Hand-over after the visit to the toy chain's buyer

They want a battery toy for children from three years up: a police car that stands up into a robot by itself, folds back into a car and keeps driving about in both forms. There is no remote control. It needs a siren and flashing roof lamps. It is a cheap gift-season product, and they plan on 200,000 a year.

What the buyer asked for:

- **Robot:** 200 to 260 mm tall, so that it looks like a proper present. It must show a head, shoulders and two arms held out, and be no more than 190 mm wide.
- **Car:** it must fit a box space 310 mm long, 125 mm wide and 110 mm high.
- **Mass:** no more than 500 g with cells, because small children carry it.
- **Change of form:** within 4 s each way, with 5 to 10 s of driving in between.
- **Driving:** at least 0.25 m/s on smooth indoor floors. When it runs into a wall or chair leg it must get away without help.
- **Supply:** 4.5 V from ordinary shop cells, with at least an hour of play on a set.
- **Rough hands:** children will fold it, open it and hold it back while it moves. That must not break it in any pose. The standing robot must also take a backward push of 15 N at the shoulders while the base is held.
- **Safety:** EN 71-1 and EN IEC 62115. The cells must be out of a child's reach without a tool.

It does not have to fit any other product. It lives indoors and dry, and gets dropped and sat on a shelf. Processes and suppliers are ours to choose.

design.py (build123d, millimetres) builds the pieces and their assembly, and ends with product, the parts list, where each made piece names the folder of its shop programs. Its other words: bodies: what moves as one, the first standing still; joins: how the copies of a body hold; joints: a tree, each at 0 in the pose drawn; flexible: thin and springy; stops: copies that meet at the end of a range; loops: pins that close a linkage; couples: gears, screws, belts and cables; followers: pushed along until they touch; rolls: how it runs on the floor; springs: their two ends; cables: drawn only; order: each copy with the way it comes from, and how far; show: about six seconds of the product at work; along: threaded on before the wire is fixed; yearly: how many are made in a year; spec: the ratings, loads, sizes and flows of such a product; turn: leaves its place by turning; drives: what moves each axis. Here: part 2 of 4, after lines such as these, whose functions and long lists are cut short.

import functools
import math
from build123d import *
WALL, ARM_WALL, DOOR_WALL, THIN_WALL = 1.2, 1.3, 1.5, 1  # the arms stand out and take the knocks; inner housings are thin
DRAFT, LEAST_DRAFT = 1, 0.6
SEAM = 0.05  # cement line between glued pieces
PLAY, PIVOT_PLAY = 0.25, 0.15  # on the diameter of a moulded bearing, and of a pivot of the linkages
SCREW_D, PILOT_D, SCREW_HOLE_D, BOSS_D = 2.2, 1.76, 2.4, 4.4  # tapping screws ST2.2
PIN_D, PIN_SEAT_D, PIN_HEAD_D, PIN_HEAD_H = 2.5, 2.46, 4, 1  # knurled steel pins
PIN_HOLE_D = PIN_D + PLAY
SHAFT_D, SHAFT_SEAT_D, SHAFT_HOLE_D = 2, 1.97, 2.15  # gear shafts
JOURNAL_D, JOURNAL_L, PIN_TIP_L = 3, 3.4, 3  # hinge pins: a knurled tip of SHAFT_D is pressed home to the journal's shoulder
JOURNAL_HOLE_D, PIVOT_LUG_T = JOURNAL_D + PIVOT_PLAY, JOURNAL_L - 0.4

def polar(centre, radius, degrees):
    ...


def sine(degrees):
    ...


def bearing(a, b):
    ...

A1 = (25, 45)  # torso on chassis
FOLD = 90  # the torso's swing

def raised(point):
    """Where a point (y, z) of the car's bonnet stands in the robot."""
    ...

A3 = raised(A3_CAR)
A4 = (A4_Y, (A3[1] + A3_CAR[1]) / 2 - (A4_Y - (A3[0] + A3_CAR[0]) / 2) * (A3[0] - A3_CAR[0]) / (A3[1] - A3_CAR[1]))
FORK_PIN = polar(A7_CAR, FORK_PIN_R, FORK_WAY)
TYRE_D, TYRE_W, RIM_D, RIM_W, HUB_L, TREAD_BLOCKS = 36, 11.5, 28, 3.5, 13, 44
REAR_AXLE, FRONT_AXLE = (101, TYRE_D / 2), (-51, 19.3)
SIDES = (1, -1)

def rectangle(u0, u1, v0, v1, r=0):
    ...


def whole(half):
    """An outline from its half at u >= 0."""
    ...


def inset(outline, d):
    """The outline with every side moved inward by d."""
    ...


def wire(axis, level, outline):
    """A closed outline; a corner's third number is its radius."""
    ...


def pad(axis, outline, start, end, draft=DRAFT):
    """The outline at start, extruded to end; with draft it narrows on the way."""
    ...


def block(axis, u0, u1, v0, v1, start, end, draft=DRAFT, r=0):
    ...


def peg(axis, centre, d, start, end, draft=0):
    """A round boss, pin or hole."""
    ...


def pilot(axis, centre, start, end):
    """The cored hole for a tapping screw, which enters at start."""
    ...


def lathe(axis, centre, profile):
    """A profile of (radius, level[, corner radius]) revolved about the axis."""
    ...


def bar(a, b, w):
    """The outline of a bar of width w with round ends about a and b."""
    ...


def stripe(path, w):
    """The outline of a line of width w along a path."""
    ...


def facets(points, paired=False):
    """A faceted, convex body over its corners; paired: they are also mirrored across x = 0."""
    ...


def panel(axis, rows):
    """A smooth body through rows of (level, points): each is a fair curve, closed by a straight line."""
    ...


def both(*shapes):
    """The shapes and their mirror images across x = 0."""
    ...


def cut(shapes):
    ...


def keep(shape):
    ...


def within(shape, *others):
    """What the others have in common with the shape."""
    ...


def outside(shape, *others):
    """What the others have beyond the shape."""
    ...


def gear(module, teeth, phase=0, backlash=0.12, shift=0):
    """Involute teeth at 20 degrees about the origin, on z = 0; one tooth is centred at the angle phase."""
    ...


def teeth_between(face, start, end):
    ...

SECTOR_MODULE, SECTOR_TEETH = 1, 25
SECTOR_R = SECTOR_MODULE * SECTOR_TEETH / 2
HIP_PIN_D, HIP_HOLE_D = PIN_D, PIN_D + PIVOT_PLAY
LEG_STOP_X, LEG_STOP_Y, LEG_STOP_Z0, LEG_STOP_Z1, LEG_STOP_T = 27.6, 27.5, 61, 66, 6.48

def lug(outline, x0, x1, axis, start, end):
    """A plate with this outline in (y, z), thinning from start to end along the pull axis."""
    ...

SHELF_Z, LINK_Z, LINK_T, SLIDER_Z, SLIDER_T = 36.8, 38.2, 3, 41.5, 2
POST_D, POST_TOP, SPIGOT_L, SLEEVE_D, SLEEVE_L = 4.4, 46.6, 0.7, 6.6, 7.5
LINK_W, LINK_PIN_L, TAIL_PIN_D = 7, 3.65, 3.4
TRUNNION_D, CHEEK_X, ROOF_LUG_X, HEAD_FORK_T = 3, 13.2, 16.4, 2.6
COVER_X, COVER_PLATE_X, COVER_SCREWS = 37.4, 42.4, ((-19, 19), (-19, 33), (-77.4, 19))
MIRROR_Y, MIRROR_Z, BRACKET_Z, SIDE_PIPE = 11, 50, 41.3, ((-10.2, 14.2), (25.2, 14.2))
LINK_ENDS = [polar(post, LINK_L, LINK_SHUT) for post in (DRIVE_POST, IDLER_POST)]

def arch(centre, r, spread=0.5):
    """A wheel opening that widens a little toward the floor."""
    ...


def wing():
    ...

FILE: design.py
def wheel_cover():
    house = lambda w: lathe("x", FRONT_AXLE, [(0, COVER_X + w), (19.6 - w * 0.7, COVER_X + w, 1), (22.6 - w, COVER_PLATE_X + ARM_WALL + w / 9), (0, COVER_PLATE_X + ARM_WALL + w / 9)])
    flange = [(-81.4, 12), (-15, 12), (-15, BRACKET_Z + 2.6), (-41.4, BRACKET_Z + 2.6), (-46, 46.8), (-66.5, 44.6, 16), (-80.6, 33.4, 18)]
    with BuildPart() as cover:
        add([house(0), pad("x", flange, COVER_PLATE_X, COVER_PLATE_X + ARM_WALL, 0)])
        # the fist, with its four fingers
        add(block("x", -69.5, -56, 21.5, 34.5, COVER_PLATE_X + 0.5, 35, 3, 1.5))
        cut([block("x", -73, -62, z, z + 0.7, 34, 35.5, 0) for z in (24.6, 27.7, 30.8)])
        cut([house(WALL), block("x", -68, -57.5, 23, 33, 44, 36.6, 3)])
        keep(block("x", -90, 0, 12.2, 55, 46, 30, LEAST_DRAFT))
        add([lathe("x", FRONT_AXLE, [(4.6, COVER_X + 0.1), (4.7, 36), (5.7, 36), (5.8, COVER_X + 0.1)]), peg("x", FRONT_AXLE, 5.6, 35.8, 38.75)])
        # bracket that rides on the two links
        plan = [(43, -41), (32, -41, 2), (23.3, -24.3, 2), (24.2, -17.7, 2), (43, -17.3)]
        add(pad("z", plan, 40, 45, 0) & block("x", -45, -10, BRACKET_Z - 0.1, BRACKET_Z + 2.45, 44, 22, LEAST_DRAFT))
        add([peg("z", end, LINK_W, BRACKET_Z + 1, LINK_Z + LINK_T + LINK_PIN_L - 0.15) for end in LINK_ENDS])
        cut([*[peg("z", end, POST_D + PIVOT_PLAY, 40, 47) for end in LINK_ENDS], peg("x", FRONT_AXLE, PIN_HOLE_D, 30, 45), *[peg("x", at, SCREW_HOLE_D, 41, 45) for at in COVER_SCREWS]])
    return cover.part


def make_left_wing():
    return wing()


def make_right_wing():
    with BuildPart() as part:
        add(mirror(wing(), Plane.YZ, mode=Mode.PRIVATE))
    return part.part


def make_left_wheel_cover():
    return wheel_cover()


def make_right_wheel_cover():
    with BuildPart() as part:
        add(mirror(wheel_cover(), Plane.YZ, mode=Mode.PRIVATE))
    return part.part


def make_mirror():
    """Its foot lies on z = 0 in the door's notch; it looks out along x."""
    with BuildPart() as glass:
        add(pad("y", [(-3.8, 0), (1.6, 0), (1.6, 7.5), (-1.2, 7.5), (-1.2, 3.5), (-3.8, 3.5)], -1.5, 1.5, 0))
        add([pad("y", [(-1.8, 5.2, 1.4), (5.8, 5.2, 2), (5.8, 9.8, 2), (-1.8, 9.8, 1.4)], 0, 2 * s, 14) for s in SIDES])
    return glass.part


# ---- Road wheels: the outer face is z = 0, the axle runs toward -z
def make_tyre():
    r, bore = TYRE_D / 2, RIM_D / 2
    with BuildPart() as tyre:
        add(lathe("z", (0, 0), [(bore - 0.08, 0), (bore + 1, 0), (bore + 1.1, -0.25), (bore + 1.6, -0.25), (bore + 1.7, 0), (r - 0.15, 0, 1.8), (r, -TYRE_W / 2), (r - 0.15, -TYRE_W, 1.3), (r - 1.8, -TYRE_W), (r - 1.92, -2.6), (bore - 0.02, -2.6)]))
        with PolarLocations(0, TREAD_BLOCKS):
            cut([block("z", r - 0.7, r + 1, -0.5, 0.5, *ends) for ends in ((0, -4.7), (-TYRE_W, 4.7 - TYRE_W))])
    return tyre.part


def make_rim():
    r = RIM_D / 2 - 0.07
    with BuildPart() as rim:
        add(lathe("z", (0, 0), [(0, -0.5), (2.2, -0.5), (3, -1), (3.1, -2.4), (r - 1.3, -2.4), (r - 1.2, 0), (r - 0.08, 0), (r - 0.01, -RIM_W), (2.9, -RIM_W), (2.75, -HUB_L), (0, -HUB_L)]))
        for k in range(5):  # forked spokes
            add([Rot(0, 0, 72 * k) * pad("z", stripe(path, 0.95), -2.6, top, 0) for s in SIDES for path, top in (([(2, s * 0.7), (r - 0.9, s * 1.5)], -0.5), ([polar((0, 0), 2.6, s * 30), polar((0, 0), r - 0.8, s * 26)], -0.9))])
        with PolarLocations(1.5, 5, 36):  # wheel nuts
            cut(peg("z", (0, 0), 0.8, -0.4, -0.8))
        cut([peg("z", (0, 0), PIN_SEAT_D, -HUB_L, -2.2), peg("z", (0, 0), PIN_SEAT_D + 0.8, -HUB_L, 0.6 - HUB_L, 34)])
    return rim.part


# ---- Roof, upright: sections (z, half outline from the crown over the gutter to the waist line)
ROOF_ROWS = [
    (82, [(0, 79.2), (20, 78.8), (32.4, 77.2), (33.6, 72), (37.2, 48)]),
    (112, [(0, 79.8), (20, 79.4), (32.4, 77.6), (33.8, 72.5), (37.2, 49)]),
    (140, [(0, 79.4), (20, 79), (32.4, 77.2), (33.8, 72), (37, 50)]),
    (165, [(0, 73.2), (20, 72.7), (31.8, 70.8), (33.4, 66), (36.2, 49)]),
    (192, [(0, 55), (20, 54.7), (31, 54), (34, 52), (35, 44)]),
]
ROOF_REAR_Z = 83.5
ROOF_PLAN = whole([(42, ROOF_REAR_Z), (42, 179), (31, 188, 6), (21, 190.5)])
ROOF_WAIST = [(40, 80), (73, 80), (73, 102), (54, 105), (57, 168), (57, 178), (54, 186), (54, 194), (40, 194)]
ROOF_ARM_X = 28.3  # outer face of the hinge's lugs
BEACON_Z, BEACON_SEAT_Y, BEACON_LAMP_X = 137, 80.2, 15
SPEAKER_Z, POD_Y, POD_SCREW_X, POD_EAR_Y = 106, 70, 20, 71.8


@functools.cache
def roof_form(wall=0.0):
    rows = []
    for z, half in ROOF_ROWS:
        deep = wall * (1 + max(z - 148, 0) / 62)  # the windscreen slopes
        moved = [(x, y - deep) for x, y in half[:2]] + [(half[2][0] - wall * 0.8, half[2][1] - deep), (half[3][0] - wall, half[3][1] - wall / 2), (half[4][0] - wall, half[4][1] - wall)]
        rows.append((z + wall * (z - 138) / 200, [(-x, y) for x, y in moved[:0:-1]] + moved))
    return panel("z", rows)


def make_roof():
    pin, lever_x = raised(FORK_PIN), -HEAD_FORK_T / 2 - 0.3
    with BuildPart() as roof:
        add(roof_form())
        cut(outside(roof_form(0.22), pad("y", whole([(28, 152, 3), (28.5, 183, 3), (15, 187)]), 50, 85, 0)))  # windscreen
        add(block("y", -29.5, 29.5, BEACON_Z - 6, BEACON_Z + 6, 77.4, BEACON_SEAT_Y, DRAFT, 3))
        cut([roof_form(WALL), block("y", -27, 27, BEACON_Z - 4.5, BEACON_Z + 4.5, 74, BEACON_SEAT_Y - WALL, DRAFT, 2)])
        cut(pad("x", ROOF_WAIST, -45, 45, 0))
        keep(pad("y", ROOF_PLAN, 40, 90, 0))
        # arms to the rear body, lugs and lever at the bonnet
        y, z = A4
        neck = [(y + 2.9, z - 3.2, 3), (76.5, ROOF_REAR_Z), (79, ROOF_REAR_Z), (79, 103), (y - 3.4, 90, 4), (y - 3.2, z - 3.2, 3)]
        add(both(*outside(block("z", 25, 40, 74, 85, ROOF_REAR_Z, 110, 0) - roof_form(0.7), lug(neck, ROOF_ARM_X + 0.2, ROOF_ARM_X + 0.2 + PIVOT_LUG_T, "y", 80, 66))))
        y, z = A3
        eye = [(67, 176.5), (67, 190.3), (55.6, 190.3), (y + 3.2, 191.4), (y + 3.1, z + 3.2, 3), (y - 3.2, z + 3.2, 3), (y - 3.2, z - 5, 5)]
        arm = [(68, 175), (60, 188), (pin[0] - 2.8, pin[1] + 3, 2.6), (pin[0] - 2.8, pin[1] - 3, 2.6)]
        add(outside(block("z", -40, 40, 40, 85, 170, 190.6, 0) - roof_form(0.7) - block("z", -40, 40, 40, 55.6, 170, 191, 0),
                    *both(lug(eye, ROOF_LUG_X, ROOF_LUG_X + 0.2 + PIVOT_LUG_T, "y", 67, 45)), lug(arm, lever_x - 3.2, lever_x + 0.2, "y", 68, 40)))
        cut([peg("x", A4, JOURNAL_HOLE_D, -34, 34), peg("x", A3, JOURNAL_HOLE_D, -21, 21), peg("x", pin, SHAFT_SEAT_D, -6, 0)])
        add(both(*within(roof_form(0.7), peg("y", (POD_SCREW_X, SPEAKER_Z - 8), BOSS_D + 0.4, 80, POD_EAR_Y, DRAFT))))
        cut(both(pilot("y", (POD_SCREW_X, SPEAKER_Z - 8), POD_EAR_Y, 77.75), peg("y", (BEACON_LAMP_X, BEACON_Z), 5.1, 75, 85)))
    return roof.part


def make_beacon():
    def light_bar(w):
        return pad("y", rectangle(-29 + w, 29 - w, BEACON_Z - 5.6 + w, BEACON_Z + 5.6 - w, 4 - w), BEACON_SEAT_Y + SEAM - w / 9, 93.2 - w, 5)

    with BuildPart() as beacon:
        add(light_bar(0))
        fillet(beacon.edges().group_by(Axis.Y)[-1], 2.6)
        with BuildPart(mode=Mode.PRIVATE) as room:
            add(light_bar(1.2))
            fillet(room.edges().group_by(Axis.Y)[-1], 1.5)
        cut(room.part)
    return beacon.part


def make_speaker_pod():
    centre, ear = (0, SPEAKER_Z), (POD_SCREW_X, SPEAKER_Z - 8)
    shell = lambda w, start, end: [peg("y", centre, 31.8 - 2 * w, start, end, DRAFT), block("y", -9 + w, 9 - w, 88 + w, 126 - w, start, end, DRAFT, 3)]
    with BuildPart() as pod:
        add([*shell(0, POD_EAR_Y, POD_Y - THIN_WALL), *shell(0, POD_EAR_Y, 77)])
        add(both(pad("y", bar(ear, polar(centre, 14, bearing(centre, ear)), 7), POD_EAR_Y - WALL, POD_EAR_Y, 0)))
        cut(shell(WALL, 78, POD_Y))
        cut([block("y", x - 0.8, x + 0.8, SPEAKER_Z - h, SPEAKER_Z + h, 66, 72, 0, 0.75) for x, h in ((0, 11), (3.4, 10.5), (-3.4, 10.5), (6.8, 9), (-6.8, 9), (10, 5), (-10, 5))])  # sound slots
        cut([*both(peg("y", ear, SCREW_HOLE_D, 68, 75)), block("y", -4, 4, 85, 130, 78, 73, 2)])
    return pod.part


# ---- Base
FLOOR_Z, PAN_RIM_Z, DECK_Z, DECK_X, TAIL_Y, TAIL_SPLIT_Z = 7, 14.5, 18.5, 48.5, 146, 30
TURRET, NOSE_R, NOSE_TOP = (0, 3.5), 20.5, 25
WELL_X = 36.7  # inner face of the walls that guide the racks and carry the rear axle
SHUT_Y, SILL_X, REAR_ARCH_R = 67.2, 53.5, 21
REAR_RIVETS = [polar(REAR_AXLE, 25, angle) for angle in (50, 90, 130, 170)]
# rear body: sections (y, half outline from the crown over the pillar and the shoulder to the sill)
BODY_ROWS = [
    (63, [(0, 81), (20, 80.8), (34, 80), (37.5, 72), (42.5, 59), (50, 52), (50.6, 40), (51.2, 12)]),
    (85, [(0, 79), (20, 78.7), (33, 77.2), (37, 69), (42, 58.5), (49.6, 52), (50.2, 40), (50.8, 12)]),
    (106, [(0, 72.4), (19, 72), (31, 70.4), (35.5, 64), (41, 57.5), (49, 53), (49.6, 40), (50.2, 12)]),
    (127, [(0, 62.6), (18, 62.2), (29, 61), (34, 58.4), (40.5, 56.8), (47.4, 54), (48, 40), (48.6, 12)]),
    (148, [(0, 58), (17, 57.8), (28, 57.4), (33, 57), (39.5, 56.4), (45.2, 54), (45.8, 40), (46.4, 12)]),
]
BODY_SCREWS, BODY_POST_Z = ((43.2, 74), (38.5, 136)), 36
COVER_POSTS = (((24, 10), 26), ((24, 35.3), 37.5))
# The cover's rear screws also clamp a tongue of the gear case, so that the racks' thrust goes from the pinions straight to the hip
CASE_TONGUE_X, CASE_TONGUE_Y0, CASE_TONGUE_Y1, CASE_TONGUE_T = 27, 30, 52, 1.8
HINGE_SCREW, HINGE_Z = (18, 82), 69.5
TAIL_PEGS = ((24, 50), (30, 37))
TAIL_WINDOWS = ((-26, 26, 32.5, 41.5), (-20, 20, 44.5, 55), (28, 41, 45, 52), (-41, -28, 45, 52))  # behind the bumper and the tail panel
# the lift's racks and their pinions
RACK_X, RACK_W, RACK_Z, RAIL_X, RAIL_T = 32.6, 3.8, 24.4, 33.6, 1.5
OUTPUT, RACK_PINION = (58, 43), 18
RACK_PINION_R, RACK_TRAVEL = SECTOR_MODULE * RACK_PINION / 2, SECTOR_R * math.radians(FOLD)
LIFT_STROKE = math.degrees(RACK_TRAVEL / RACK_PINION_R)
CROSS_BAR_Y0, CROSS_BAR_Y1, CROSS_BAR_T = 57, 62, 2
RAILS = ((18, 30), (53, 66))  # under the two meshes, which press the racks down on them
# cell bay for three AA cells (IEC LR6: 14.5 x 50.5)
CELL_D, CELL_L, CELL_PITCH, CELL_Y, CELL_Z = 14.3, 50.3, 14.8, 69.2, 15.7
BAY_X, BAY_Y0, BAY_Y1, BAY_TOP = 28, 46.8, 91.6, 23
CONTACT_X, CONTACT_T, CONTACT_W, DIMPLE_H, LIP_X = 27.95, 0.4, 11.6, 0.8, 26.4
TONGUE_W, TONGUE_TIP, TAG_AT, TAG_TOP = 2.4, 2.8, -3.2, 11.6  # from the plate's middle
CONTACTS = [(s, CELL_Y - s * k * CELL_PITCH, cells) for s in SIDES for k, cells in ((0.5, 2), (-1, 1))]  # side, y, cells that it spans
DOOR_SCREW, DOOR_T, INSERT_Z, INSERT_D, INSERT_L = (0, 95.2), 1.2, 9.2, 3, 4
# electrics in the tail
BOARD_X, BOARD_Y0, BOARD_Y1, BOARD_Z, BOARD_T = 34, 105, 131, 16.7, 1.2
BOARD_SCREW, BOARD_HOLE_D, SWITCH_AT = (18.5, 127.5), 2.5, (0, 110)
LIMIT_X, LIMIT_YS, LIMIT_PITCH = -11, (110, 128), 2.5  # the racks' tail frees the first switch in the robot and presses the second in the car
SOCKETS = {"cells": (27, 110, 2), "travel": (27, 118, 2), "lift": (27, 126, 2), "roof": (-25.5, 112, 6), "chest": (-25.5, 124, 2)}  # x, y, ways
SOCKET_PITCH, SOCKET_HOLE_D, PLUG_H = 2, 0.75, 8  # JST PH
# travel drive
WORM_MODULE, WORM_R, WORM_L, WORM_WHEEL_TEETH = 0.5, 2.4, 11, 20
TRAVEL_MOTOR = (WORM_R + WORM_MODULE * WORM_WHEEL_TEETH / 2 + 0.05, TURRET[1] + 10, 29.5)
MOTOR_D, MOTOR_FLATS, MOTOR_L, MOTOR_BOSS_D, MOTOR_TAG = 20.1, 15.1, 25, 6.1, 6.6  # size 130 can
TURRET_ROOF_Z, STEM_D, BUSH_D, BUSH_Z0, BUSH_Z1 = 20.4, 4.6, 7, 17.35, 27.7
# lift gearbox
CASE_SPLIT_X, CASE_X, LID_X, CASE_Z, FOOT_Z = -7.5, 14, -16.7, 27.4, 27.8
CASE_FEET = ((17.6, 94.9), (17.6, 135), (-20.3, 94.9))


@functools.cache
def body_form(wall=0.0):
    rows = []
    for y, half in BODY_ROWS:
        shifts = [(0, 1.15), (0, 1.15), (0.7, 1.15), (1, 0.6), (0.8, 0.9), (1, 0.8), (1, 0), (1, 1)]
        moved = [(x - wall * u, z - wall * v) for (x, z), (u, v) in zip(half, shifts)]
        rows.append((y + wall * (y - 105) / 200, [(-x, z) for x, z in moved[:0:-1]] + moved))
    return panel("y", rows)


def screw_well(at, top):
    """A hollow post in the floor pan, and the room in it for a screw from below."""
    return peg("z", at, 7.7, FLOOR_Z, top, LEAST_DRAFT), [peg("z", at, 5.4, FLOOR_Z - 1, top - WALL, LEAST_DRAFT), peg("z", at, SCREW_HOLE_D, top - 2, top + 1)]


def quarter_panel(w):
    """The recess behind the door, with the quarter window over it."""
    return [facets([(x - w, y, z) for x, z in ((47.9, DECK_Z - 1 - w), (47.3, 46 - w / 2), (43.6, 55 - w), (40.5, 57 - w)) for y in (32 + w + (z - 17) / 60, 69.5 + 2 * w - z / 60)], paired=True),
            facets([(41.2 - w, 45.5, 55), (41.2 - w, 69, 55), (35.6 - w, 46.5, 80.3 + w), (35.6 - w, 69, 80.3 + w)], paired=True)]


def rear_flares(w):
    flare = Solid.make_loft([wire("x", x - w, arch(REAR_AXLE, r - w * 0.6, 2.5)) for x, r in ((43, 32), (48.2, 31), (52, 26), (53.4, 22.2))], ruled=True)
    return both((flare & block("z", 0, 53.5 - w, 60, 140, 10, 60)).solid())


def make_body():
    side = facets([(x, y, z) for x, z in ((40.6, DECK_Z - 1), (40.1, 47.6)) for y in (11.5 + (z - 14) / 20, 34)], paired=True)
    with BuildPart() as body:
        add(body_form())
        keep(pad("z", whole([(30, 64), (36, SHUT_Y - 1), (54, SHUT_Y), (54, TAIL_Y + 1)]), 11, 90))
        # louvred rear window
        add(within(body_form(-0.9), pad("z", whole([(32, 85, 2), (36, 95, 4), (34.6, 110, 4), (28, 121, 4)]), 55, 90, 0)))
        cut(outside(body_form(-0.25), *[block("z", -x, x, y, y + 2.2, 55, 90, 0) for x, y in ((31.6, 89), (33.4, 94), (33.4, 99), (33, 104), (32, 109), (29, 114))]))
        add([*quarter_panel(0), *rear_flares(0), *within(side, pad("x", [(11.7, 17), (13.23, 47.55, 3), (35, 47.55), (35, 17)], -45, 45, 0))])
        add(within(quarter_panel(-0.35)[1], *[block("z", -45, 45, y0, y1, 56, 79.4) for y0, y1 in ((46.6, 49.4), (60.6, 66))]))  # pillars of the quarter window
        add([block("z", -DECK_X, DECK_X, 0, 68, PAN_RIM_Z, DECK_Z), block("z", -39.6, 39.6, 0, 13, PAN_RIM_Z, 35.3)])
        add(both(pad("y", [(47, PAN_RIM_Z), (SILL_X, PAN_RIM_Z), (SILL_X - 0.05, 15.5), (47, 16)], 33, 68, 0)))  # sills
        add(both(*[peg("x", at, 2, 51.8, 53.2, 15) for at in REAR_RIVETS]))
        # hollow, and open between the side walls
        cut(within(pad("z", whole([(29, 55), (34, 55), (38, SHUT_Y + 1), (54, SHUT_Y + WALL), (54, TAIL_Y - 0.5)]), 8, 90), body_form(WALL)))
        cut([*quarter_panel(WALL)[:1], *within(block("z", -45, 45, 40, 64, 50, 90, 0), quarter_panel(WALL)[1]), *rear_flares(WALL), block("z", -47, 47, WALL, 70, 10, DECK_Z - WALL, LEAST_DRAFT)])
        cut([pad("z", whole([(38.4, WALL), (38.4, 13), (39.2, 14.5), (39.2, 47)]), 10, 60, LEAST_DRAFT), block("z", -20.8, 20.8, -1, 5, 10, 40, 0), block("z", -37.6, 37.6, -1, 5, 30, 40, 0)])
        cut([pad("x", arch(REAR_AXLE, REAR_ARCH_R, 1.5), -60, 60, 0), block("z", -60, 60, REAR_AXLE[0], 160, 0, TAIL_SPLIT_Z, 0), block("z", -60, 60, -5, 160, -10, PAN_RIM_Z, 0)])
        add(both(block("z", 36.8, 39.7, A1[0] - 3.5, A1[0] + 3.5, 47.4, DECK_Z, LEAST_DRAFT)))  # ribs that keep the legs and the hip pin in
        cut(both(block("z", 24.8, ROOF_ARM_X + JOURNAL_L + PIN_HEAD_H + 1.2, 60, 77.5, 71.5, 90, -1)))  # notches for the roof's hinges
        # bosses for the pan's screws and for the roof's hinge
        add(both(*within(body_form(0.7), *[peg("z", at, BOSS_D + 0.6, 62, BODY_POST_Z, LEAST_DRAFT) for at in BODY_SCREWS], peg("z", HINGE_SCREW, BOSS_D + 0.4, 82, HINGE_Z, DRAFT))))
        cut(both(*[pilot("z", at, BODY_POST_Z, BODY_POST_Z + 10) for at in BODY_SCREWS], pilot("z", HINGE_SCREW, HINGE_Z, HINGE_Z + 7), *[peg("y", at, 3.1, TAIL_Y - 3, 150) for at in TAIL_PEGS]))
        cut([block("y", *window, 150, TAIL_Y - 3, DRAFT, 2) for window in TAIL_WINDOWS])
    return body.part


def tail_face(z):
    """y of the body's drafted rear wall."""
    return TAIL_Y + 1 - (z - 11) * math.tan(math.radians(DRAFT)) + SEAM


def make_tail_panel():
    with BuildPart() as tail:
        add(pad("x", [(tail_face(43), 43), (148, 43), (147.7, 57), (149.5, 65), (148, 65), (tail_face(57.4), 57.4)], -50, 50, 0))
        keep(pad("y", whole([(45.8, 43), (45, 52), (40.6, 58), (40.2, 65, 1.5), (22, 65, 1.5), (17, 60.4)]), 145, 152))
        cut(both(*[peg("y", (x, 49.5), 6.5, 150, 147.4, 5) for x in (30.5, 38.5)]))  # tail lamps
        add(both(peg("y", TAIL_PEGS[0], 3, 147.5, 144)))
    return tail.part


def make_rear_bumper():
    with BuildPart() as bumper:
        add(pad("x", [(tail_face(31), 31), (148, 31), (147.8, 42.8), (tail_face(42.8), 42.8)], -48.4, 48.4, 0))
        add(both(block("y", 47.9, 49.3, 31, 42.8, 147.8, 139)))
        for z in (32.2, 41.6):
            with BuildPart(mode=Mode.PRIVATE) as rail:
                add([block("y", -45, 45, z - 0.8, z + 0.8, 147.4, 158), *both(block("y", 42.3, 49.3, z - 1.15, z + 1.15, 147.4, 158))])
                keep(pad("z", whole([(50, 147), (48.8, 156.8, 4), (0, 157.8)]), 25, 50, 0))
            add(rail.part)
        add(both(peg("y", TAIL_PEGS[1], 3, 147.5, 144), *[block("y", x - 0.7, x + 0.7, 32.2, 41.6, 147.5, 154.5) for x in (16, 44)]))
    return bumper.part


def cover_humps(w):
    """The centre cover's solids: nose, sloped housing, plinth, shins, knees and the block between them."""
    low = -w
    return [
        lathe("z", TURRET, [(0, PAN_RIM_Z + low), (NOSE_R - w, PAN_RIM_Z + low), (NOSE_R - w - 0.2, NOSE_TOP - 1.8 - w / 2), (NOSE_R - 2.2 - w / 2, NOSE_TOP - w), (0, NOSE_TOP - w)]),
        facets([(10.3 - w / 2, -7.8 + w * 1.4, 24.5 - w), (12.9 - w, -5.2 + w, 24.5 - w), (9.7 - w / 2, -2.5 + w * 1.1, 33.6 - w / 2), (11.7 - w, 0.4 + w, 34.4 - w), (11 - w / 2, 2.4 + w, 35.8 - w), (13.1 - w, 8, 24.5 - w), (11.8 - w, 8, 35.9 - w)], paired=True),
        block("z", -30.7 + 1.1 * w, 30.7 - 1.1 * w, 3.6 + 1.1 * w, 40.6 - w, DECK_Z + low, 41 - w, LEAST_DRAFT),
        *both(facets([(x, y, z) for y, z, x0, x1 in ((11 + w, 41 - w * 1.2, 7, 26.8), (16.4 + w, 56.3 - w, 5.6, 26.3), (15 + w, 41 - w * 1.2, 3.6, 28.4), (20 + w, 56.3 - w, 4, 27.8), (39.6 - w, 41 - w * 1.2, 3.6, 28.4), (38 - w, 56.3 - w, 4, 27.8)) for x in (x0 + w, x1 - w)]),
              (pad("x", [(17 + w, 53), (17.4 + w, 68.6 - w, 5 - w), (33.5 - w, 68.6 - w, 8 - w), (33.9 - w, 53)], 10, 30, 0) & pad("y", [(12.6 + w, 52), (26.8 - w, 52), (26.2 - w, 68.5 - 1.1 * w, 4 - w), (13.2 + w, 68.5 - 1.1 * w, 4 - w)], 10, 40, 0)).solid()),
        facets([(x, y, z) for x in (11.2 - w,) for y, z in ((6.6 + w, 40.5 - w), (6.8 + w, 44 - w / 2), (11 + w, 52 - w), (21 - w, 52 - w), (21.5 - w, 40.5 - w))] + [(11.5 - w, 12, 40.5 - w)], paired=True),
    ]


def pinion_guard(w):
    """The hood over a rack's pinion, with the tunnel that joins it to the plinth."""
    (y, z), r, low = OUTPUT, RACK_PINION_R + 3 - w, 28.4 - w
    side = [(39.4 - 2 * w, low), (39.4 - 2 * w, 36.6 - w), (y - r - 0.2, 36.6 - w), (y - r, z + r - 0.2, r - 1.5), (y + r, z + r - 0.2, r - 1.5), (y + r + 0.3, low)]
    return lug(side, 29.9 + w, WELL_X + 1.6 - 1.1 * w, "z", low, 56)


def make_centre_cover():
    with BuildPart() as cover:
        add(cover_humps(0))
        add(pad("z", whole([(28.4, 2.3), (30.4, 4.3), (30.4, 8)]), 37, 41, 1.5))  # ledge
        add(block("z", -4.6, 4.6, -17.9, -15, PAN_RIM_Z, 21, 3))  # plate on the nose
        add(block("z", -11.6, 11.6, 6.2, 10, 40.5, 43.2, 3))  # band at the foot of the middle block
        # knee plates, side fins with the torso's bearings and its upright stops, and engraved lines
        shoulder = [(LEG_STOP_Y - 0.05, 55), (LEG_STOP_Y + 0.07, LEG_STOP_Z1), (33, LEG_STOP_Z1), (38, 55), (39, 40)]
        add(both(facets([(x, y, z) for y, z, x0, x1 in ((15.15, 52.6, 17.6, 23), (15.6, 64.6, 18.2, 22.4), (19, 65.6, 17.2, 23.4), (17.6, 52.6, 16.2, 24.2)) for x in (x0, x1)]),
                 lug([(15, 40), (19.4, 55), *shoulder], LEG_STOP_X, 30.3, "z", 40, LEG_STOP_Z1 + 1)))
        shin_y = lambda z: 11 + (z - 41) * 5.4 / 15.3
        for z in (43.4, 48):
            path = [(13, z + 2.2), (16, z + 2.2), (17, z), (22.6, z), (23.6, z + 2.2), (26, z + 2.2)]
            cut(both(*[facets([(x, shin_y(h) + deep, h + up) for x, h in ends for deep in (-1, 0.45) for up in (0, 1.4)]) for ends in zip(path, path[1:])]))
        cut([pad("x", [(6, 44.2), (7.4, 44.2), (11.4, 51.6), (14.4, 51.6), (14.4, 53), (6, 53)], x - 0.35, x + 0.35, 0) for x in (-7.4, 0, 7.4)])
        cut([*cover_humps(WALL), block("z", -0.8, 0.8, -19, -17.2, 13, 16.5, 0)])
        cut([block("z", -21.5, 21.5, 3.58 + 1.1 * WALL, 30, 10, 23.6, 0), block("z", -CASE_TONGUE_X - 1, CASE_TONGUE_X + 1, 37, 43, 10, 41 - WALL)])
        # guards, open only for the hubs and the racks
        with BuildPart(mode=Mode.PRIVATE) as guard:
            add(pinion_guard(0))
            cut([pinion_guard(WALL), pad("x", [(OUTPUT[0] - 4.5, 27), (OUTPUT[0] + 4.5, 27), (OUTPUT[0] + 4.25, OUTPUT[1] + 4.3, 4.2), (OUTPUT[0] - 4.25, OUTPUT[1] + 4.3, 4.2)], 29, 32, 0)])
            cut([block("z", RACK_X - 0.6, WELL_X + 0.05, 60, 75, 27, 35.4, 0), block("z", RACK_X, 40, 35, 75, 27, TAIL_SPLIT_Z + 0.2, 0)])
        add(both(guard.part))
        # screw bosses, and ribs that hold the travel motor down
        seats = [(at, top + clamped) for (at, top), clamped in zip(COVER_POSTS, (0, CASE_TONGUE_T))]
        add(both(*[peg("z", at, BOSS_D + 0.5, roof, top, LEAST_DRAFT) for (at, top), roof in zip(seats, (40.5, 55.4))]))
        x, y, z = TRAVEL_MOTOR
        add([block("z", x - 6.5, x - 3.2, y + dy, y + dy + 1.6, roof, z + MOTOR_FLATS / 2 + 0.05, LEAST_DRAFT) for dy, roof in ((3, 51), (17, 40))])
        cut([*both(*[pilot("z", at, top, top + 10) for at, top in seats]), peg("x", A1, HIP_HOLE_D, -33, 33)])
    return cover.part

def motor_outline(u, v, flat_axis, play=0.1):
    """The 130 can's section about (u, v), as a chamfered outline with a little play."""
    a, b = MOTOR_D / 2 + play, MOTOR_FLATS / 2 + play / 2
    corners = [(a, 2), (a - 2, b - 1.2), (a - 3.3, b)]
    ring = corners + [(-p, q) for p, q in corners[::-1]] + [(-p, -q) for p, q in corners] + [(p, -q) for p, q in corners[::-1]]
    return [(u + p, v + q) if flat_axis == "v" else (u + q, v + p) for p, q in ring]


def make_floor_pan():
    def tub(w):
        top = PAN_RIM_Z + w
        return [facets([(38.6 - w / 2, 0.3 + w, FLOOR_Z + w), (38.6 - w / 2, 79.5 - w * 1.15, FLOOR_Z + w), (DECK_X - 0.1 - w, w, 13 + w * 0.6), (DECK_X - 0.1 - w, 79.42 - w * 1.05, 13 + w * 0.6), (DECK_X - w, w, top), (DECK_X - w, 79.4 - w, top)], paired=True),
                facets([(37 - w, 122.5 + w * 1.25, FLOOR_Z + w), (37 - w, 141 - w * 0.7, FLOOR_Z + w), (46 - w, 122.62 + w, 18 + w / 2), (45.2 - w, TAIL_Y - w, 18 + w / 2), (47.9 - w, 122.75 + w * 0.77, TAIL_SPLIT_Z + w), (46 - w, TAIL_Y + 0.6 - w, TAIL_SPLIT_Z + w)], paired=True)]

    def foot(w):
        return facets([(x, y, z) for y, z, d in ((-23.5 + w, 4 - w, 0.14), (-23.3 + w, 9 - w, 0.07), (-4 + w / 3, 14.3 - w, 0), (1 - w * 1.7, 14.3 - w, 0), (0.8 - w * 1.4, 4 - w, 0.14)) for x in (23.4 + w + d * (1 - w * 1.75), 40.5 - w - d * (1 - w * 1.75))])

    x, y, z = TRAVEL_MOTOR
    wells = [screw_well(at, top) for at, top in (*COVER_POSTS, *((at, BODY_POST_Z) for at in BODY_SCREWS))]
    above_floor = facets([(37, 0, FLOOR_Z + 0.2), (37, 140.5, FLOOR_Z + 0.2), (38.4, 79, FLOOR_Z + 0.2), (48, 0, 13.2), (48, 79, 13.2), (45, 145.5, 18.5), (48, 0, 45), (45, 145.5, 45)], paired=True)
    with BuildPart() as pan:
        add([*tub(0), block("z", -WELL_X - 1.4, WELL_X + 1.4, 70, 123.8, FLOOR_Z + WALL, FLOOR_Z, 0), *both(block("z", 39, DECK_X, 0, 7, PAN_RIM_Z, 8, DRAFT, 2))])
        cut([*tub(WALL), block("z", -WELL_X, WELL_X, 70, 130, FLOOR_Z + WALL, 40, 0), *both(block("z", 40, DECK_X - WALL, WALL, 5.5, 15, 9.5))])
        add(both(block("z", WELL_X, WELL_X + 1.4, 43, 123.8, FLOOR_Z + WALL, TAIL_SPLIT_Z, LEAST_DRAFT), *[block("z", RAIL_X, RAIL_X + RAIL_T, y0, y1, FLOOR_Z + 1, RACK_Z - 0.05, LEAST_DRAFT) for y0, y1 in RAILS]))
        add(both(block("z", WELL_X + 0.8, 39.9, 72, 76, FLOOR_Z + WALL, TAIL_SPLIT_Z - 1, LEAST_DRAFT)))
        # feet with their ribs
        add(both(foot(0)))
        add(both(*[peg("x", (yy, 9 + (yy + 23.3) * 0.275 - 0.3), 1.8, 26, 38) for yy in (-17.5, -11.5, -5.5)]))
        cut(both(foot(WALL)))
        # well of the drive turret, with the long bush for its stem
        add(lathe("z", TURRET, [(0, 3.5), (NOSE_R - 0.15, 3.5), (NOSE_R, PAN_RIM_Z), (18.8, PAN_RIM_Z), (18.65, TURRET_ROOF_Z + WALL), (0, TURRET_ROOF_Z + WALL)]))
        add([block("z", -4.6, 4.6, -17.9, -15.8, PAN_RIM_Z, FLOOR_Z), *within(block("z", -22, 22, 0.8, 26, FLOOR_Z, 16, 0), peg("z", TURRET, 2 * NOSE_R + 0.25, FLOOR_Z + 1, PAN_RIM_Z, LEAST_DRAFT))])
        cut([lathe("z", TURRET, [(0, 3), (19.15, 3), (19.05, 12.3), (17.55, 13.3), (17.4, TURRET_ROOF_Z), (0, TURRET_ROOF_Z)]), block("z", -0.8, 0.8, -19, -17.2, 15, 8.5)])
        add([peg("z", TURRET, BUSH_D, TURRET_ROOF_Z + 1, end, DRAFT) for end in (BUSH_Z0, BUSH_Z1)])
        # cradle of the travel motor
        with BuildPart(mode=Mode.PRIVATE) as cradle:
            add([block("z", x - 12, x + 12, y + dy, y + dy + 1.5, FLOOR_Z + 1, z, LEAST_DRAFT) for dy in (12.4, 18)])
            cut(pad("y", motor_outline(x, z, "v"), y, y + MOTOR_L, 0))
            add([block("z", x - 3.5, x + 5, y - 1.5, y - 0.05, TURRET_ROOF_Z + 1, z, LEAST_DRAFT), block("z", x - 5, x + 5, y + MOTOR_L + 0.05, y + MOTOR_L + 1.7, FLOOR_Z + 1, z, LEAST_DRAFT)])
            cut(peg("y", (x, z), MOTOR_BOSS_D + 0.1, y - 3, y + MOTOR_L + 3))
        add(cradle.part.solids())
        # cell bay
        add(block("z", -BAY_X - 1.3, BAY_X + 1.3, BAY_Y0 - 1.4, BAY_Y1 + 1.5, FLOOR_Z, BAY_TOP + THIN_WALL, LEAST_DRAFT))
        add([block("z", -BAY_X - 2.6, BAY_X + 2.6, BAY_Y1, 101, FLOOR_Z, FLOOR_Z + DOOR_T + 1.2), peg("z", DOOR_SCREW, 2 * INSERT_D + 0.2, FLOOR_Z + 2, INSERT_Z + INSERT_L + 1.8, DRAFT)])
        cut([block("z", -LIP_X, LIP_X, BAY_Y0 - 0.2, BAY_Y1 + 0.2, FLOOR_Z - 1, BAY_TOP, LEAST_DRAFT), block("z", -BAY_X - 0.2, BAY_X + 0.2, BAY_Y0 - 0.2, 99.7, FLOOR_Z - 1, FLOOR_Z + DOOR_T, 0)])
        add([block("z", -21, 21, CELL_Y + s * CELL_PITCH / 2 - 0.7, CELL_Y + s * CELL_PITCH / 2 + 0.7, BAY_TOP + 0.5, CELL_Z + 3.6) for s in SIDES])
        cut(both(block("z", 11, 19, BAY_Y0 - 1.42, BAY_Y0 + 1, FLOOR_Z - 1, FLOOR_Z + 3.4, 0)))
        cut([peg("z", DOOR_SCREW, 4.4, FLOOR_Z, INSERT_Z), peg("z", DOOR_SCREW, INSERT_D, INSERT_Z, INSERT_Z + INSERT_L), peg("z", DOOR_SCREW, 2.2, INSERT_Z, INSERT_Z + INSERT_L + 0.6)])
        # each contact slides behind two lips into a slot of its own, and its tongue catches in a notch
        for s, middle, cells in CONTACTS:
            half, back = (CONTACT_W + (cells - 1) * CELL_PITCH) / 2 + 0.2, CONTACT_X + 0.17
            rooms = [block("z", CONTACT_X - CONTACT_T - 0.17, back, -half, half, FLOOR_Z + 1, CELL_Z + CONTACT_W / 2 + 0.05, LEAST_DRAFT), block("z", 20, back, 1.2 - half, half - 1.2, FLOOR_Z + 1, BAY_TOP, LEAST_DRAFT),
                     block("z", CONTACT_X - 0.3, 31, -TONGUE_W / 2 - 0.3, TONGUE_W / 2 + 0.3, 26, CELL_Z + TONGUE_TIP - 0.05, LEAST_DRAFT)]
            rooms += [block("z", CONTACT_X - 0.9, 31, 1, 1.5 - TAG_AT, 26, BAY_TOP - 1, LEAST_DRAFT)] * (cells == 1)
            cut([Pos(0, middle, 0) * Rot(0, 0, 90 - 90 * s) * room for room in rooms])
        # end stops of the racks
        add(both(*[block("z", 20, 24, y0, y0 + 1.5, RACK_Z - 0.5, RACK_Z + CROSS_BAR_T, 0) for y0 in (CROSS_BAR_Y0 - 1.52, CROSS_BAR_Y1 + RACK_TRAVEL + 0.5)]))  # in the car the torso lands first
        # posts
        way = bearing(TURRET, COVER_POSTS[0][0])
        add(both(pad("z", stripe([polar(TURRET, NOSE_R - 1.2, way), COVER_POSTS[0][0]], 6.2), FLOOR_Z + 1, PAN_RIM_Z - 0.2, LEAST_DRAFT)))
        add([*both(*within(above_floor, *[post for post, _ in wells]), peg("z", BOARD_SCREW, BOSS_D + 0.4, FLOOR_Z + 1, BOARD_Z, DRAFT), block("z", 24, 25.4, BOARD_Y0, BOARD_Y0 + 2, FLOOR_Z + 1, BOARD_Z)),
             *[peg("z", at, BOSS_D + 0.6, FLOOR_Z + (1 if at[1] > BOARD_Y0 else DOOR_T + 0.05), FOOT_Z, LEAST_DRAFT) for at in CASE_FEET], block("z", -7, 12, 85, 86.4, RACK_Z - 0.5, CASE_Z)])
        cut([*both(*[hole for _, holes in wells for hole in holes], pilot("z", BOARD_SCREW, BOARD_Z, BOARD_Z - 7)), *[pilot("z", at, FOOT_Z, FOOT_Z - 9) for at in CASE_FEET]])
        cut([peg("z", TURRET, STEM_D + PIVOT_PLAY, BUSH_Z0, BUSH_Z1, LEAST_DRAFT), peg("x", REAR_AXLE, PIN_HOLE_D, -40, 40), block("z", -4.6, 4.6, SWITCH_AT[1] - 2, SWITCH_AT[1] + 2, 5, 10, 0)])
    return pan.part


def make_cell_door():
    with BuildPart() as door:
        add(block("z", -BAY_X, BAY_X, BAY_Y0, 99.5, FLOOR_Z, FLOOR_Z + DOOR_T, 0, 1))
        add(both(pad("x", [(BAY_Y0 + 1.4, FLOOR_Z + 1), (BAY_Y0 + 1.4, FLOOR_Z + 2.8), (BAY_Y0 - 3.4, FLOOR_Z + 2.8), (BAY_Y0 - 3.4, FLOOR_Z + WALL + 0.25), (BAY_Y0, FLOOR_Z + WALL + 0.25), (BAY_Y0, FLOOR_Z + 1)], 11.3, 18.7, 0)))  # tabs
        cut(peg("z", DOOR_SCREW, 2.2, 5, 10))
    return door.part


def make_roof_hinge():
    y, z = A4
    with BuildPart() as hinge:
        add(pad("z", whole([(20, y + 6), (25.1, y + 1), (25.1, y - 3), (ROOF_ARM_X + 0.05, y - 3), (ROOF_ARM_X + 0.05, HINGE_SCREW[1] + 4, 3)]), HINGE_Z - 2, HINGE_Z, 0))
        add(both(lug([(y - 3, HINGE_Z), (y - 2.8, z + 2.7, 2.6), (y + 2.8, z + 2.7, 2.6), (y + 11, HINGE_Z)], 25.1, ROOF_ARM_X + 0.05, "z", HINGE_Z, z + 3)))
        cut([peg("x", A4, SHAFT_SEAT_D, -30, 30), *both(peg("z", HINGE_SCREW, SCREW_HOLE_D, 60, 75))])
    return hinge.part


# ---- Lift gearbox. Motor, worm, two clusters, clutch, output gear: 36 x 3 x 3.33 x 3.2 = 1152 to 1,
# so at 8000 rpm under load the pinions make their 125 degrees in 3 seconds. From the clutch to the legs there are only
# spur teeth: a hand that folds the robot or opens the car slips the clutch in every pose, at 0.44 N m on the hip.
FINE, COARSE = 0.5, 0.8  # modules
MESH_PLAY, SPUR_PLAY = 0.1, 0.04  # on centre distances; under load the bores' play adds 0.15
CLUSTER_WHEEL, CLUSTER_PINION, CLUTCH_WHEEL, CLUTCH_PINION, OUTPUT_TEETH = 36, 12, 40, 10, 32
CLUTCH = polar(OUTPUT, COARSE * (OUTPUT_TEETH + CLUTCH_PINION) / 2 + MESH_PLAY + SPUR_PLAY, 0)
SECOND = polar(CLUTCH, FINE * (CLUTCH_WHEEL + CLUSTER_PINION) / 2 + SPUR_PLAY, 19)
FIRST = polar(SECOND, FINE * (CLUSTER_WHEEL + CLUSTER_PINION) / 2 + SPUR_PLAY, 18)
LIFT_MOTOR = (CASE_SPLIT_X, FIRST[0] + 10, FIRST[1] - FINE * CLUSTER_WHEEL / 2 - WORM_R - MESH_PLAY)
FIRST_X, SECOND_X, CLUTCH_X, OUTPUT_X = -9, -5, -1.7, 7.4
WHEEL_W, PINION_W, OUTPUT_W, CLUSTER_SHAFT_L = 3, 5, 5, 16
# The clutch, from the wheel's back: web, spring, sliding dog, ratchet and pinion on one collared shaft, which takes the spring's thrust.
WEB_T, CUP_R, DOG_Z, DOG_T, DOG_LUGS, DOG_LUG_W = 1.2, 7.4, 5.3, 1.3, 4, 2.4
RATCHET_H, RATCHET_TEETH, RATCHET_FLANK, RATCHET_DISC_T, CLUTCH_L = 1, 8, 35, 1.2, 14.2
RATCHET_FACE = DOG_Z + DOG_T + RATCHET_H
COLLAR_D, COLLAR_T, CLUTCH_SHAFT_ENDS = 4.4, 0.8, (-5.3, 17.7)
SPRING_D, SPRING_WIRE, SPRING_COILS, SPRING_FREE, SPRING_FITTED = 7, 0.7, 2.5, 8.6, 5.25  # 13 N, and 17 N as the teeth ride over
HUB_X, HUB_D, BEARING_END_X, HEX_AF, HEX_GRIP, OUTPUT_SHAFT_L = 12.6, 6, 18, 3, 7.4, 40
CASE = [(42.2, CASE_Z, 14), (139.6, CASE_Z, 2), (139.6, 51.4, 2), (121, 51.4), (116, 59.4, 3), (99, 63.2, 12), (42.2, 58.6, 14)]
CASE_SCREWS = ((88, 30.5), (75.5, 58.4), (114.1, 56.7))
MOTOR_WINDOWS = ((0.5, 13.3), (16, 24.5))  # from the can's front: they lighten the case between its ribs and air the motor
WORM_LEAD, WORM_START, WORM_CONTACT = math.pi * WORM_MODULE, 2, 8


def hexagon(across_flats):
    return [polar((0, 0), across_flats / 2 / sine(60), 60 * k) for k in range(6)]


def make_worm():
    root, tip = WORM_R - 1.2 * WORM_MODULE, WORM_R + WORM_MODULE
    width = lambda r: WORM_LEAD / 4 + (r - WORM_R) * math.tan(math.radians(20))
    with BuildPart() as worm:
        add(peg("z", (0, 0), 2 * tip, 0, WORM_L))
        section = Face(wire("y", 0, [(root, -width(root)), (tip + 0.1, -width(tip + 0.1)), (tip + 0.1, width(tip + 0.1)), (root, width(root))]))
        groove = Solid.sweep(section, Wire(Edge.make_helix(WORM_LEAD, WORM_LEAD, WORM_R)), is_frenet=True)
        for turn in range(-4, 3):
            cut(Pos(0, 0, WORM_CONTACT + turn * WORM_LEAD) * groove)
        cut(peg("z", (0, 0), SHAFT_SEAT_D, 0, 7.6))
    return worm.part


def web_pockets(inner, outer, low, high, web=1.4):
    """Cores out a wheel from both faces, between its hub and its rim."""
    middle = (low + high) / 2
    return [lathe("z", (0, 0), [(inner, face), (inner + 0.1, floor), (outer - 0.1, floor), (outer, face)]) for face, floor in ((low, middle - web / 2), (high, middle + web / 2))]


def make_cluster_gear():
    with BuildPart() as cluster:
        add(teeth_between(gear(FINE, CLUSTER_WHEEL), 0, WHEEL_W))
        cut(web_pockets(3.8, 7, 0, WHEEL_W))
        add(teeth_between(gear(FINE, CLUSTER_PINION), WHEEL_W, WHEEL_W + PINION_W))
        cut(peg("z", (0, 0), SHAFT_HOLE_D, -1, 10))
    return cluster.part


def ratchet(base, way, phase):
    """A ring of greased face teeth with radial flanks: they ride over each other at three times the torque of the lifted weight."""
    half = lambda r, h: r * math.tan(math.pi / RATCHET_TEETH / 2) - (h - RATCHET_H / 2) / math.tan(math.radians(RATCHET_FLANK)) - 0.04
    tooth = facets([(r, s * half(r, h), base + way * h) for r in (5.4, 6.8) for h in (-0.1, RATCHET_H - 0.05) for s in SIDES])
    return [Rot(0, 0, phase + 360 * k / RATCHET_TEETH) * tooth for k in range(RATCHET_TEETH)]


def make_clutch_gear():
    top = RATCHET_FACE - 0.4
    with BuildPart() as wheel:
        add([teeth_between(gear(FINE, CLUTCH_WHEEL), 0, WHEEL_W), peg("z", (0, 0), 2 * CUP_R + 2.5, WHEEL_W, top, LEAST_DRAFT)])
        cut(peg("z", (0, 0), 2 * CUP_R + 0.1, top, WEB_T, LEAST_DRAFT))
        with PolarLocations(0, DOG_LUGS):
            cut(block("z", CUP_R - 1, CUP_R + 2, -DOG_LUG_W / 2 - 0.1, DOG_LUG_W / 2 + 0.1, top, DOG_Z - RATCHET_H - 0.1, 0))
        add(peg("z", (0, 0), 5.2, WEB_T, DOG_Z - 0.1, LEAST_DRAFT))  # the hub guides the spring
        cut(peg("z", (0, 0), PIN_D + PIVOT_PLAY, -1, 10))
    return wheel.part


def make_clutch_dog():
    """It slides in the wheel's cup, so that no loaded gear has to move."""
    seat = WEB_T + SPRING_FITTED
    with BuildPart() as dog:
        add([peg("z", (0, 0), 2 * CUP_R - 0.3, DOG_Z, DOG_Z + DOG_T), peg("z", (0, 0), 9.8, DOG_Z, seat + 1), *ratchet(DOG_Z + DOG_T, 1, 0)])
        with PolarLocations(0, DOG_LUGS):
            add(block("z", CUP_R - 1, CUP_R + 1.1, -DOG_LUG_W / 2, DOG_LUG_W / 2, DOG_Z, DOG_Z + DOG_T, 0))
        cut([peg("z", (0, 0), SPRING_D + 0.4, DOG_Z, seat), peg("z", (0, 0), PIN_HOLE_D, 0, 10)])
    return dog.part


def make_clutch_pinion():
    back = RATCHET_FACE + RATCHET_DISC_T
    with BuildPart() as pinion:
        add([peg("z", (0, 0), 14.4, RATCHET_FACE, back), *ratchet(RATCHET_FACE, -1, 180 / RATCHET_TEETH)])
        add(teeth_between(gear(COARSE, CLUTCH_PINION, shift=0.12), back, CLUTCH_L))
        cut(peg("z", (0, 0), SHAFT_SEAT_D, 0, 15))
    return pinion.part


def clutch_shaft_profile():
    """(r, z): the wheel lies on the collar, and the pinion is pressed home to the shoulder."""
    (low, high), r = CLUTCH_SHAFT_ENDS, SHAFT_D / 2
    return [(0, high), (r - 0.3, high), (r, high - 0.3), (r, RATCHET_FACE), (PIN_D / 2, RATCHET_FACE), (PIN_D / 2, 0), (COLLAR_D / 2, 0), (COLLAR_D / 2, -COLLAR_T), (r, -COLLAR_T), (r, low + 0.3), (r - 0.3, low), (0, low)]


def make_clutch_shaft():
    with BuildPart() as shaft:
        add(lathe("z", (0, 0), clutch_shaft_profile()))
    return shaft.part


def make_clutch_spring():
    with BuildPart() as spring:
        with BuildSketch():
            Circle(SPRING_D / 2)
            Circle(SPRING_D / 2 - SPRING_WIRE, mode=Mode.SUBTRACT)
        extrude(amount=SPRING_FITTED)
    return spring.part


def make_output_gear():
    with BuildPart() as wheel:
        add(teeth_between(gear(COARSE, OUTPUT_TEETH), OUTPUT_X, OUTPUT_X + OUTPUT_W))
        cut(web_pockets(3.2, 10, OUTPUT_X, OUTPUT_X + OUTPUT_W, 1.8))
        add(peg("z", (0, 0), HUB_D + 0.3, OUTPUT_X + 1.5, 0.1 - HUB_X, LEAST_DRAFT))
        cut([pad("z", hexagon(HEX_AF + 0.03), -13, 13, 0), peg("z", (0, 0), 3.9, -HUB_X, HUB_X - HEX_GRIP, LEAST_DRAFT)])
    return wheel.part


def make_output_shaft():
    with BuildPart() as shaft:
        with BuildSketch(Plane.XY.offset(-OUTPUT_SHAFT_L / 2)):
            RegularPolygon(HEX_AF / 2, 6, major_radius=False)
        extrude(amount=OUTPUT_SHAFT_L)
    return shaft.part


def make_rack_pinion():
    """Its hub's inner end lies on z = 0."""
    shoulder, back, face = BEARING_END_X + 0.15 - HUB_X, RACK_X - HUB_X, RACK_X + RACK_W - HUB_X
    with BuildPart() as pinion:
        add([teeth_between(gear(SECTOR_MODULE, RACK_PINION, 90), back, face), peg("z", (0, 0), HUB_D + 1.6, back, shoulder, LEAST_DRAFT), peg("z", (0, 0), HUB_D + 0.15, shoulder, 0, LEAST_DRAFT)])
        cut([pad("z", hexagon(HEX_AF - 0.04), -1, HEX_GRIP + 1, 0), peg("z", (0, 0), 5, face, HEX_GRIP, LEAST_DRAFT), *web_pockets(3.9, 6.4, back, face, 1.4)])
    return pinion.part


def rack(centre, radius, first, last):
    """The outline of teeth under a gear, with a gap straight below its centre."""
    pitch, line = math.pi * SECTOR_MODULE, centre[1] - radius - MESH_PLAY
    root, tip = line - 1.25 * SECTOR_MODULE, line + SECTOR_MODULE
    half = lambda z: pitch / 4 - 0.05 - (z - line) * math.tan(math.radians(20))
    return [(centre[0] + pitch * (k + 0.5) + s * half(z), z) for k in range(first, last + 1) for s, z in ((-1, root), (-1, tip), (1, tip), (1, root))]


def make_rack_frame():
    front = rack((A1[0] - 0.12, A1[1]), SECTOR_R, -7, 1)  # set against the flanks on which the torso leans
    rear = rack(OUTPUT, RACK_PINION_R, -7, 0)
    side = [(front[0][0] - 0.2, RACK_Z), *front, (rear[0][0] - 0.55, front[-1][1]), *rear[1:], (CROSS_BAR_Y1 - 0.15, rear[-1][1]), (CROSS_BAR_Y1, RACK_Z)]
    tip, top = LIMIT_YS[0] + 0.45, CASE_Z - 0.2
    with BuildPart() as frame:
        add(both(lug(side, RACK_X, RACK_X + RACK_W, "z", RACK_Z, 36)))
        cut(both(*[block("z", x0, x1, 0, CROSS_BAR_Y0 - 2, RACK_Z, 29.2, LEAST_DRAFT) for x0, x1 in ((30, RAIL_X - 0.1), (RAIL_X + RAIL_T + 0.1, 40))]))  # a web runs on each rail
        add(block("z", -RACK_X - 1, RACK_X + 1, CROSS_BAR_Y0, CROSS_BAR_Y1, RACK_Z, RACK_Z + CROSS_BAR_T, 0))
        # the tail is held down by the gear case and works the limit switches
        add(pad("x", [(CROSS_BAR_Y0, RACK_Z), (CROSS_BAR_Y0, top), (tip, top), (tip, RACK_Z + 1.6), (tip - 2.3, RACK_Z)], LIMIT_X - 1.3, LIMIT_X + 1.3, 0))
    return frame.part


def case_tongue(way):
    """One arm of the forked plate that reaches under the centre cover, slotted for its screw."""
    (x, y), seat = COVER_POSTS[1]
    grown = abs(way * x - CASE_SPLIT_X) * math.tan(math.radians(LEAST_DRAFT))
    plate = block("x", CASE_TONGUE_Y0, CASE_TONGUE_Y1, seat - grown, seat + CASE_TONGUE_T + grown, CASE_SPLIT_X, way * CASE_TONGUE_X, LEAST_DRAFT)
    arm = [(HUB_X, y + 6), (x - 4, CASE_TONGUE_Y0), (CASE_TONGUE_X + 1, CASE_TONGUE_Y0), (CASE_TONGUE_X + 1, y + 6), (BEARING_END_X, CASE_TONGUE_Y1)]
    plan = [(CASE_SPLIT_X, y + 6.5), *whole(arm)]
    return (plate & pad("z", plan, seat - 1, seat + 3, 0)) - pad("z", bar((way * x, y), (way * (x + 5), y), SCREW_HOLE_D), seat - 1, seat + 3, 0)


def case_shell(outer_x):
    """One half of the gear case, from the split to its outer face."""
    way = math.copysign(1, outer_x - CASE_SPLIT_X)
    inner_x, (_, y, z) = outer_x - way * THIN_WALL, LIFT_MOTOR
    with BuildPart() as shell:
        add([pad("x", CASE, CASE_SPLIT_X, outer_x, LEAST_DRAFT), case_tongue(way)])
        cut(pad("x", inset(CASE, THIN_WALL), CASE_SPLIT_X, inner_x, LEAST_DRAFT))
        # ribs round the motor: before it, across it and behind it
        add([block("x", y0, y0 + 1.3, CASE_Z + 0.8, z1, inner_x, CASE_SPLIT_X, LEAST_DRAFT) for y0, z1 in ((y - 1.5, z + 4.6), (y + 14, 50.6), (y + MOTOR_L + 0.2, z + 4.6))])
        cut([pad("y", motor_outline(CASE_SPLIT_X, z, "u"), y, y + MOTOR_L, 0), peg("y", (CASE_SPLIT_X, z), MOTOR_BOSS_D + 0.1, y - 3, y + MOTOR_L + 2)])
        cut([block("x", y + MOTOR_L, y + MOTOR_L + 2, CASE_Z + 1.4, z - 4.8, CASE_SPLIT_X - 1.2, CASE_SPLIT_X + 1.2, 0), *[peg("y", (CASE_SPLIT_X, z + s * MOTOR_TAG), 2.4, 137.6, 142) for s in SIDES]])  # room for the lower tag and the leads
        cut([block("x", y + y0, y + y1, z - 8.5, z + 10, outer_x, inner_x, DRAFT, 1) for y0, y1 in MOTOR_WINDOWS])
        add([peg("x", at, BOSS_D + 0.5, inner_x, CASE_SPLIT_X, LEAST_DRAFT) for at in CASE_SCREWS])
        add([peg("x", OUTPUT, HUB_D + 3.2, outer_x, way * end, DRAFT) for end in (BEARING_END_X, HUB_X + 0.1)])
        cut(peg("x", OUTPUT, HUB_D + PLAY + 0.1, way * BEARING_END_X, way * HUB_X, LEAST_DRAFT))
        for x, at in CASE_FEET:
            if (x - CASE_SPLIT_X) * way > 0:  # slotted feet
                add(block("x", at - 3.6, at + 3.6, FOOT_Z - 0.03, FOOT_Z + 1.83, outer_x - way, x + way * 2.6, LEAST_DRAFT))
                cut(pad("z", bar((x, at), (x + way * 5, at), SCREW_HOLE_D), CASE_Z - 1, CASE_Z + 3, 0))
    return shell.part


def make_gear_case():
    inner, cluster = CASE_X - THIN_WALL, WHEEL_W + PINION_W + 0.2
    with BuildPart() as case:
        add(case_shell(CASE_X))
        add([peg("x", FIRST, 4.6, inner, FIRST_X + cluster, LEAST_DRAFT), peg("x", SECOND, 4.6, inner, SECOND_X + cluster, LEAST_DRAFT), peg("x", CLUTCH, 5, CLUTCH_X + CLUTCH_L + 0.1, CASE_X), peg("x", CLUTCH, 5, CASE_X, CLUTCH_X + CLUTCH_SHAFT_ENDS[1] + 1.5, DRAFT)])
        cut([peg("x", at, SHAFT_D, -8, end) for at, end in ((FIRST, FIRST_X + 12), (SECOND, SECOND_X + 12))])
        cut([peg("x", CLUTCH, SHAFT_HOLE_D, 0, CLUTCH_X + CLUTCH_SHAFT_ENDS[1] + 0.4), *[pilot("x", at, CASE_SPLIT_X, CASE_SPLIT_X + 15) for at in CASE_SCREWS]])
    return case.part


def make_gear_case_lid():
    inner = LID_X + THIN_WALL
    with BuildPart() as lid:
        add(case_shell(LID_X))
        add([peg("x", FIRST, 4.6, inner, FIRST_X - 0.2, LEAST_DRAFT), peg("x", SECOND, 4.6, inner, SECOND_X - 0.2, LEAST_DRAFT), peg("x", CLUTCH, 5, inner, CLUTCH_X - COLLAR_T - 0.1, LEAST_DRAFT)])
        cut([peg("x", at, SHAFT_D + 0.1, start, start - 4.2, LEAST_DRAFT) for at, start in ((FIRST, FIRST_X), (SECOND, SECOND_X))])
        cut(peg("x", CLUTCH, SHAFT_HOLE_D + 0.05, CLUTCH_X - COLLAR_T, CLUTCH_X + CLUTCH_SHAFT_ENDS[0] - 0.4, LEAST_DRAFT))
        cut([peg("x", at, SCREW_HOLE_D + 0.15, CASE_SPLIT_X, LID_X, LEAST_DRAFT) for at in CASE_SCREWS])
    return lid.part


# ---- Bump-and-go drive. Worm 20 to 1 and crown gear 1.25 to 1: 320 rpm and 0.3 m/s on 18 mm wheels.
# When the wheels are blocked, the pinion walks the crown gear, and with it the turret, round: each newton at the tyres
# turns it with 7.2 N mm, against 1.5 N mm of friction in the greased bush. The turret carries both gears of that mesh.
DRIVE_WHEEL_D, DRIVE_WHEEL_X, DRIVE_WHEEL_W, DRIVE_HUB_D = 18, 8.2, 4, 14
AXLE_Z, TURRET_R, TURRET_TOP, CAP_Z = DRIVE_WHEEL_D / 2, 17.1, 19.8, 1.5
CROWN_TEETH, DRIVE_PINION = 20, 16
TURRET_SCREW_Y, BEARING_X = 11.5, 6.2
PINION_Z, PINION_HUB_L, DRIVE_PINION_W = AXLE_Z + FINE * CROWN_TEETH / 2 - 1.2, 1.4, 3.1
CROWN_X, CROWN_BOSS_H, WORM_WHEEL_W, STEM_TOP = BEARING_X - 0.15, 0.25, 2.6, BUSH_Z1 - 1.3
WORM_WHEEL_BACKLASH = 0.24  # thinner teeth, as the worm's thread lies aslant between them


def turret_shell(far):
    """The turret or its cap, from the axle's level to its far face, about the turret's axis."""
    way = math.copysign(1, far - AXLE_Z)
    inner = far - way * (THIN_WALL if way > 0 else WALL)
    with BuildPart() as shell:
        add(lathe("z", (0, 0), [(0, AXLE_Z), (TURRET_R, AXLE_Z), (TURRET_R - 0.2, far, 0.6), (0, far)]))
        cut(peg("z", (0, 0), 2 * (TURRET_R - WALL), AXLE_Z, inner, DRAFT))
        add(both(block("z", BEARING_X - 0.1, DRIVE_WHEEL_X - 0.2, -4, 4, inner, AXLE_Z, LEAST_DRAFT)))
        add([peg("z", (0, s * TURRET_SCREW_Y), 5 if way > 0 else 7.4, inner, AXLE_Z, DRAFT) for s in SIDES])
        cut(peg("x", (0, AXLE_Z), SHAFT_HOLE_D, -10, 10))
    return shell.part


def make_turret():
    floor = BUSH_Z0 - 0.05  # the bush stands on it
    with BuildPart() as turret:
        add(turret_shell(TURRET_TOP))
        add(peg("z", (0, 0), BUSH_D + 2.8, TURRET_TOP - 0.5, PINION_Z + DRIVE_PINION_W + 0.15, DRAFT))
        cut(peg("z", (0, 0), BUSH_D + 0.6, TURRET_TOP, floor, DRAFT))
        add(peg("z", (0, 0), STEM_D, floor, STEM_TOP, LEAST_DRAFT))
        cut([peg("z", (0, 0), SHAFT_D + 0.1, 15, 30), *[pilot("z", (0, s * TURRET_SCREW_Y), AXLE_Z, AXLE_Z + 9.2) for s in SIDES]])
    return turret.part


def make_turret_cap():
    with BuildPart() as cap:
        add(turret_shell(CAP_Z))
        cut(both(block("z", DRIVE_WHEEL_X - 0.2, DRIVE_WHEEL_X + DRIVE_WHEEL_W + 0.5, -7.3, 7.3, 0, 4, 0)))
        cut([peg("z", (0, s * TURRET_SCREW_Y), d, 0, top, draft) for s in SIDES for d, top, draft in ((5, AXLE_Z - WALL, DRAFT), (SCREW_HOLE_D, 10, 0))])
    return cap.part
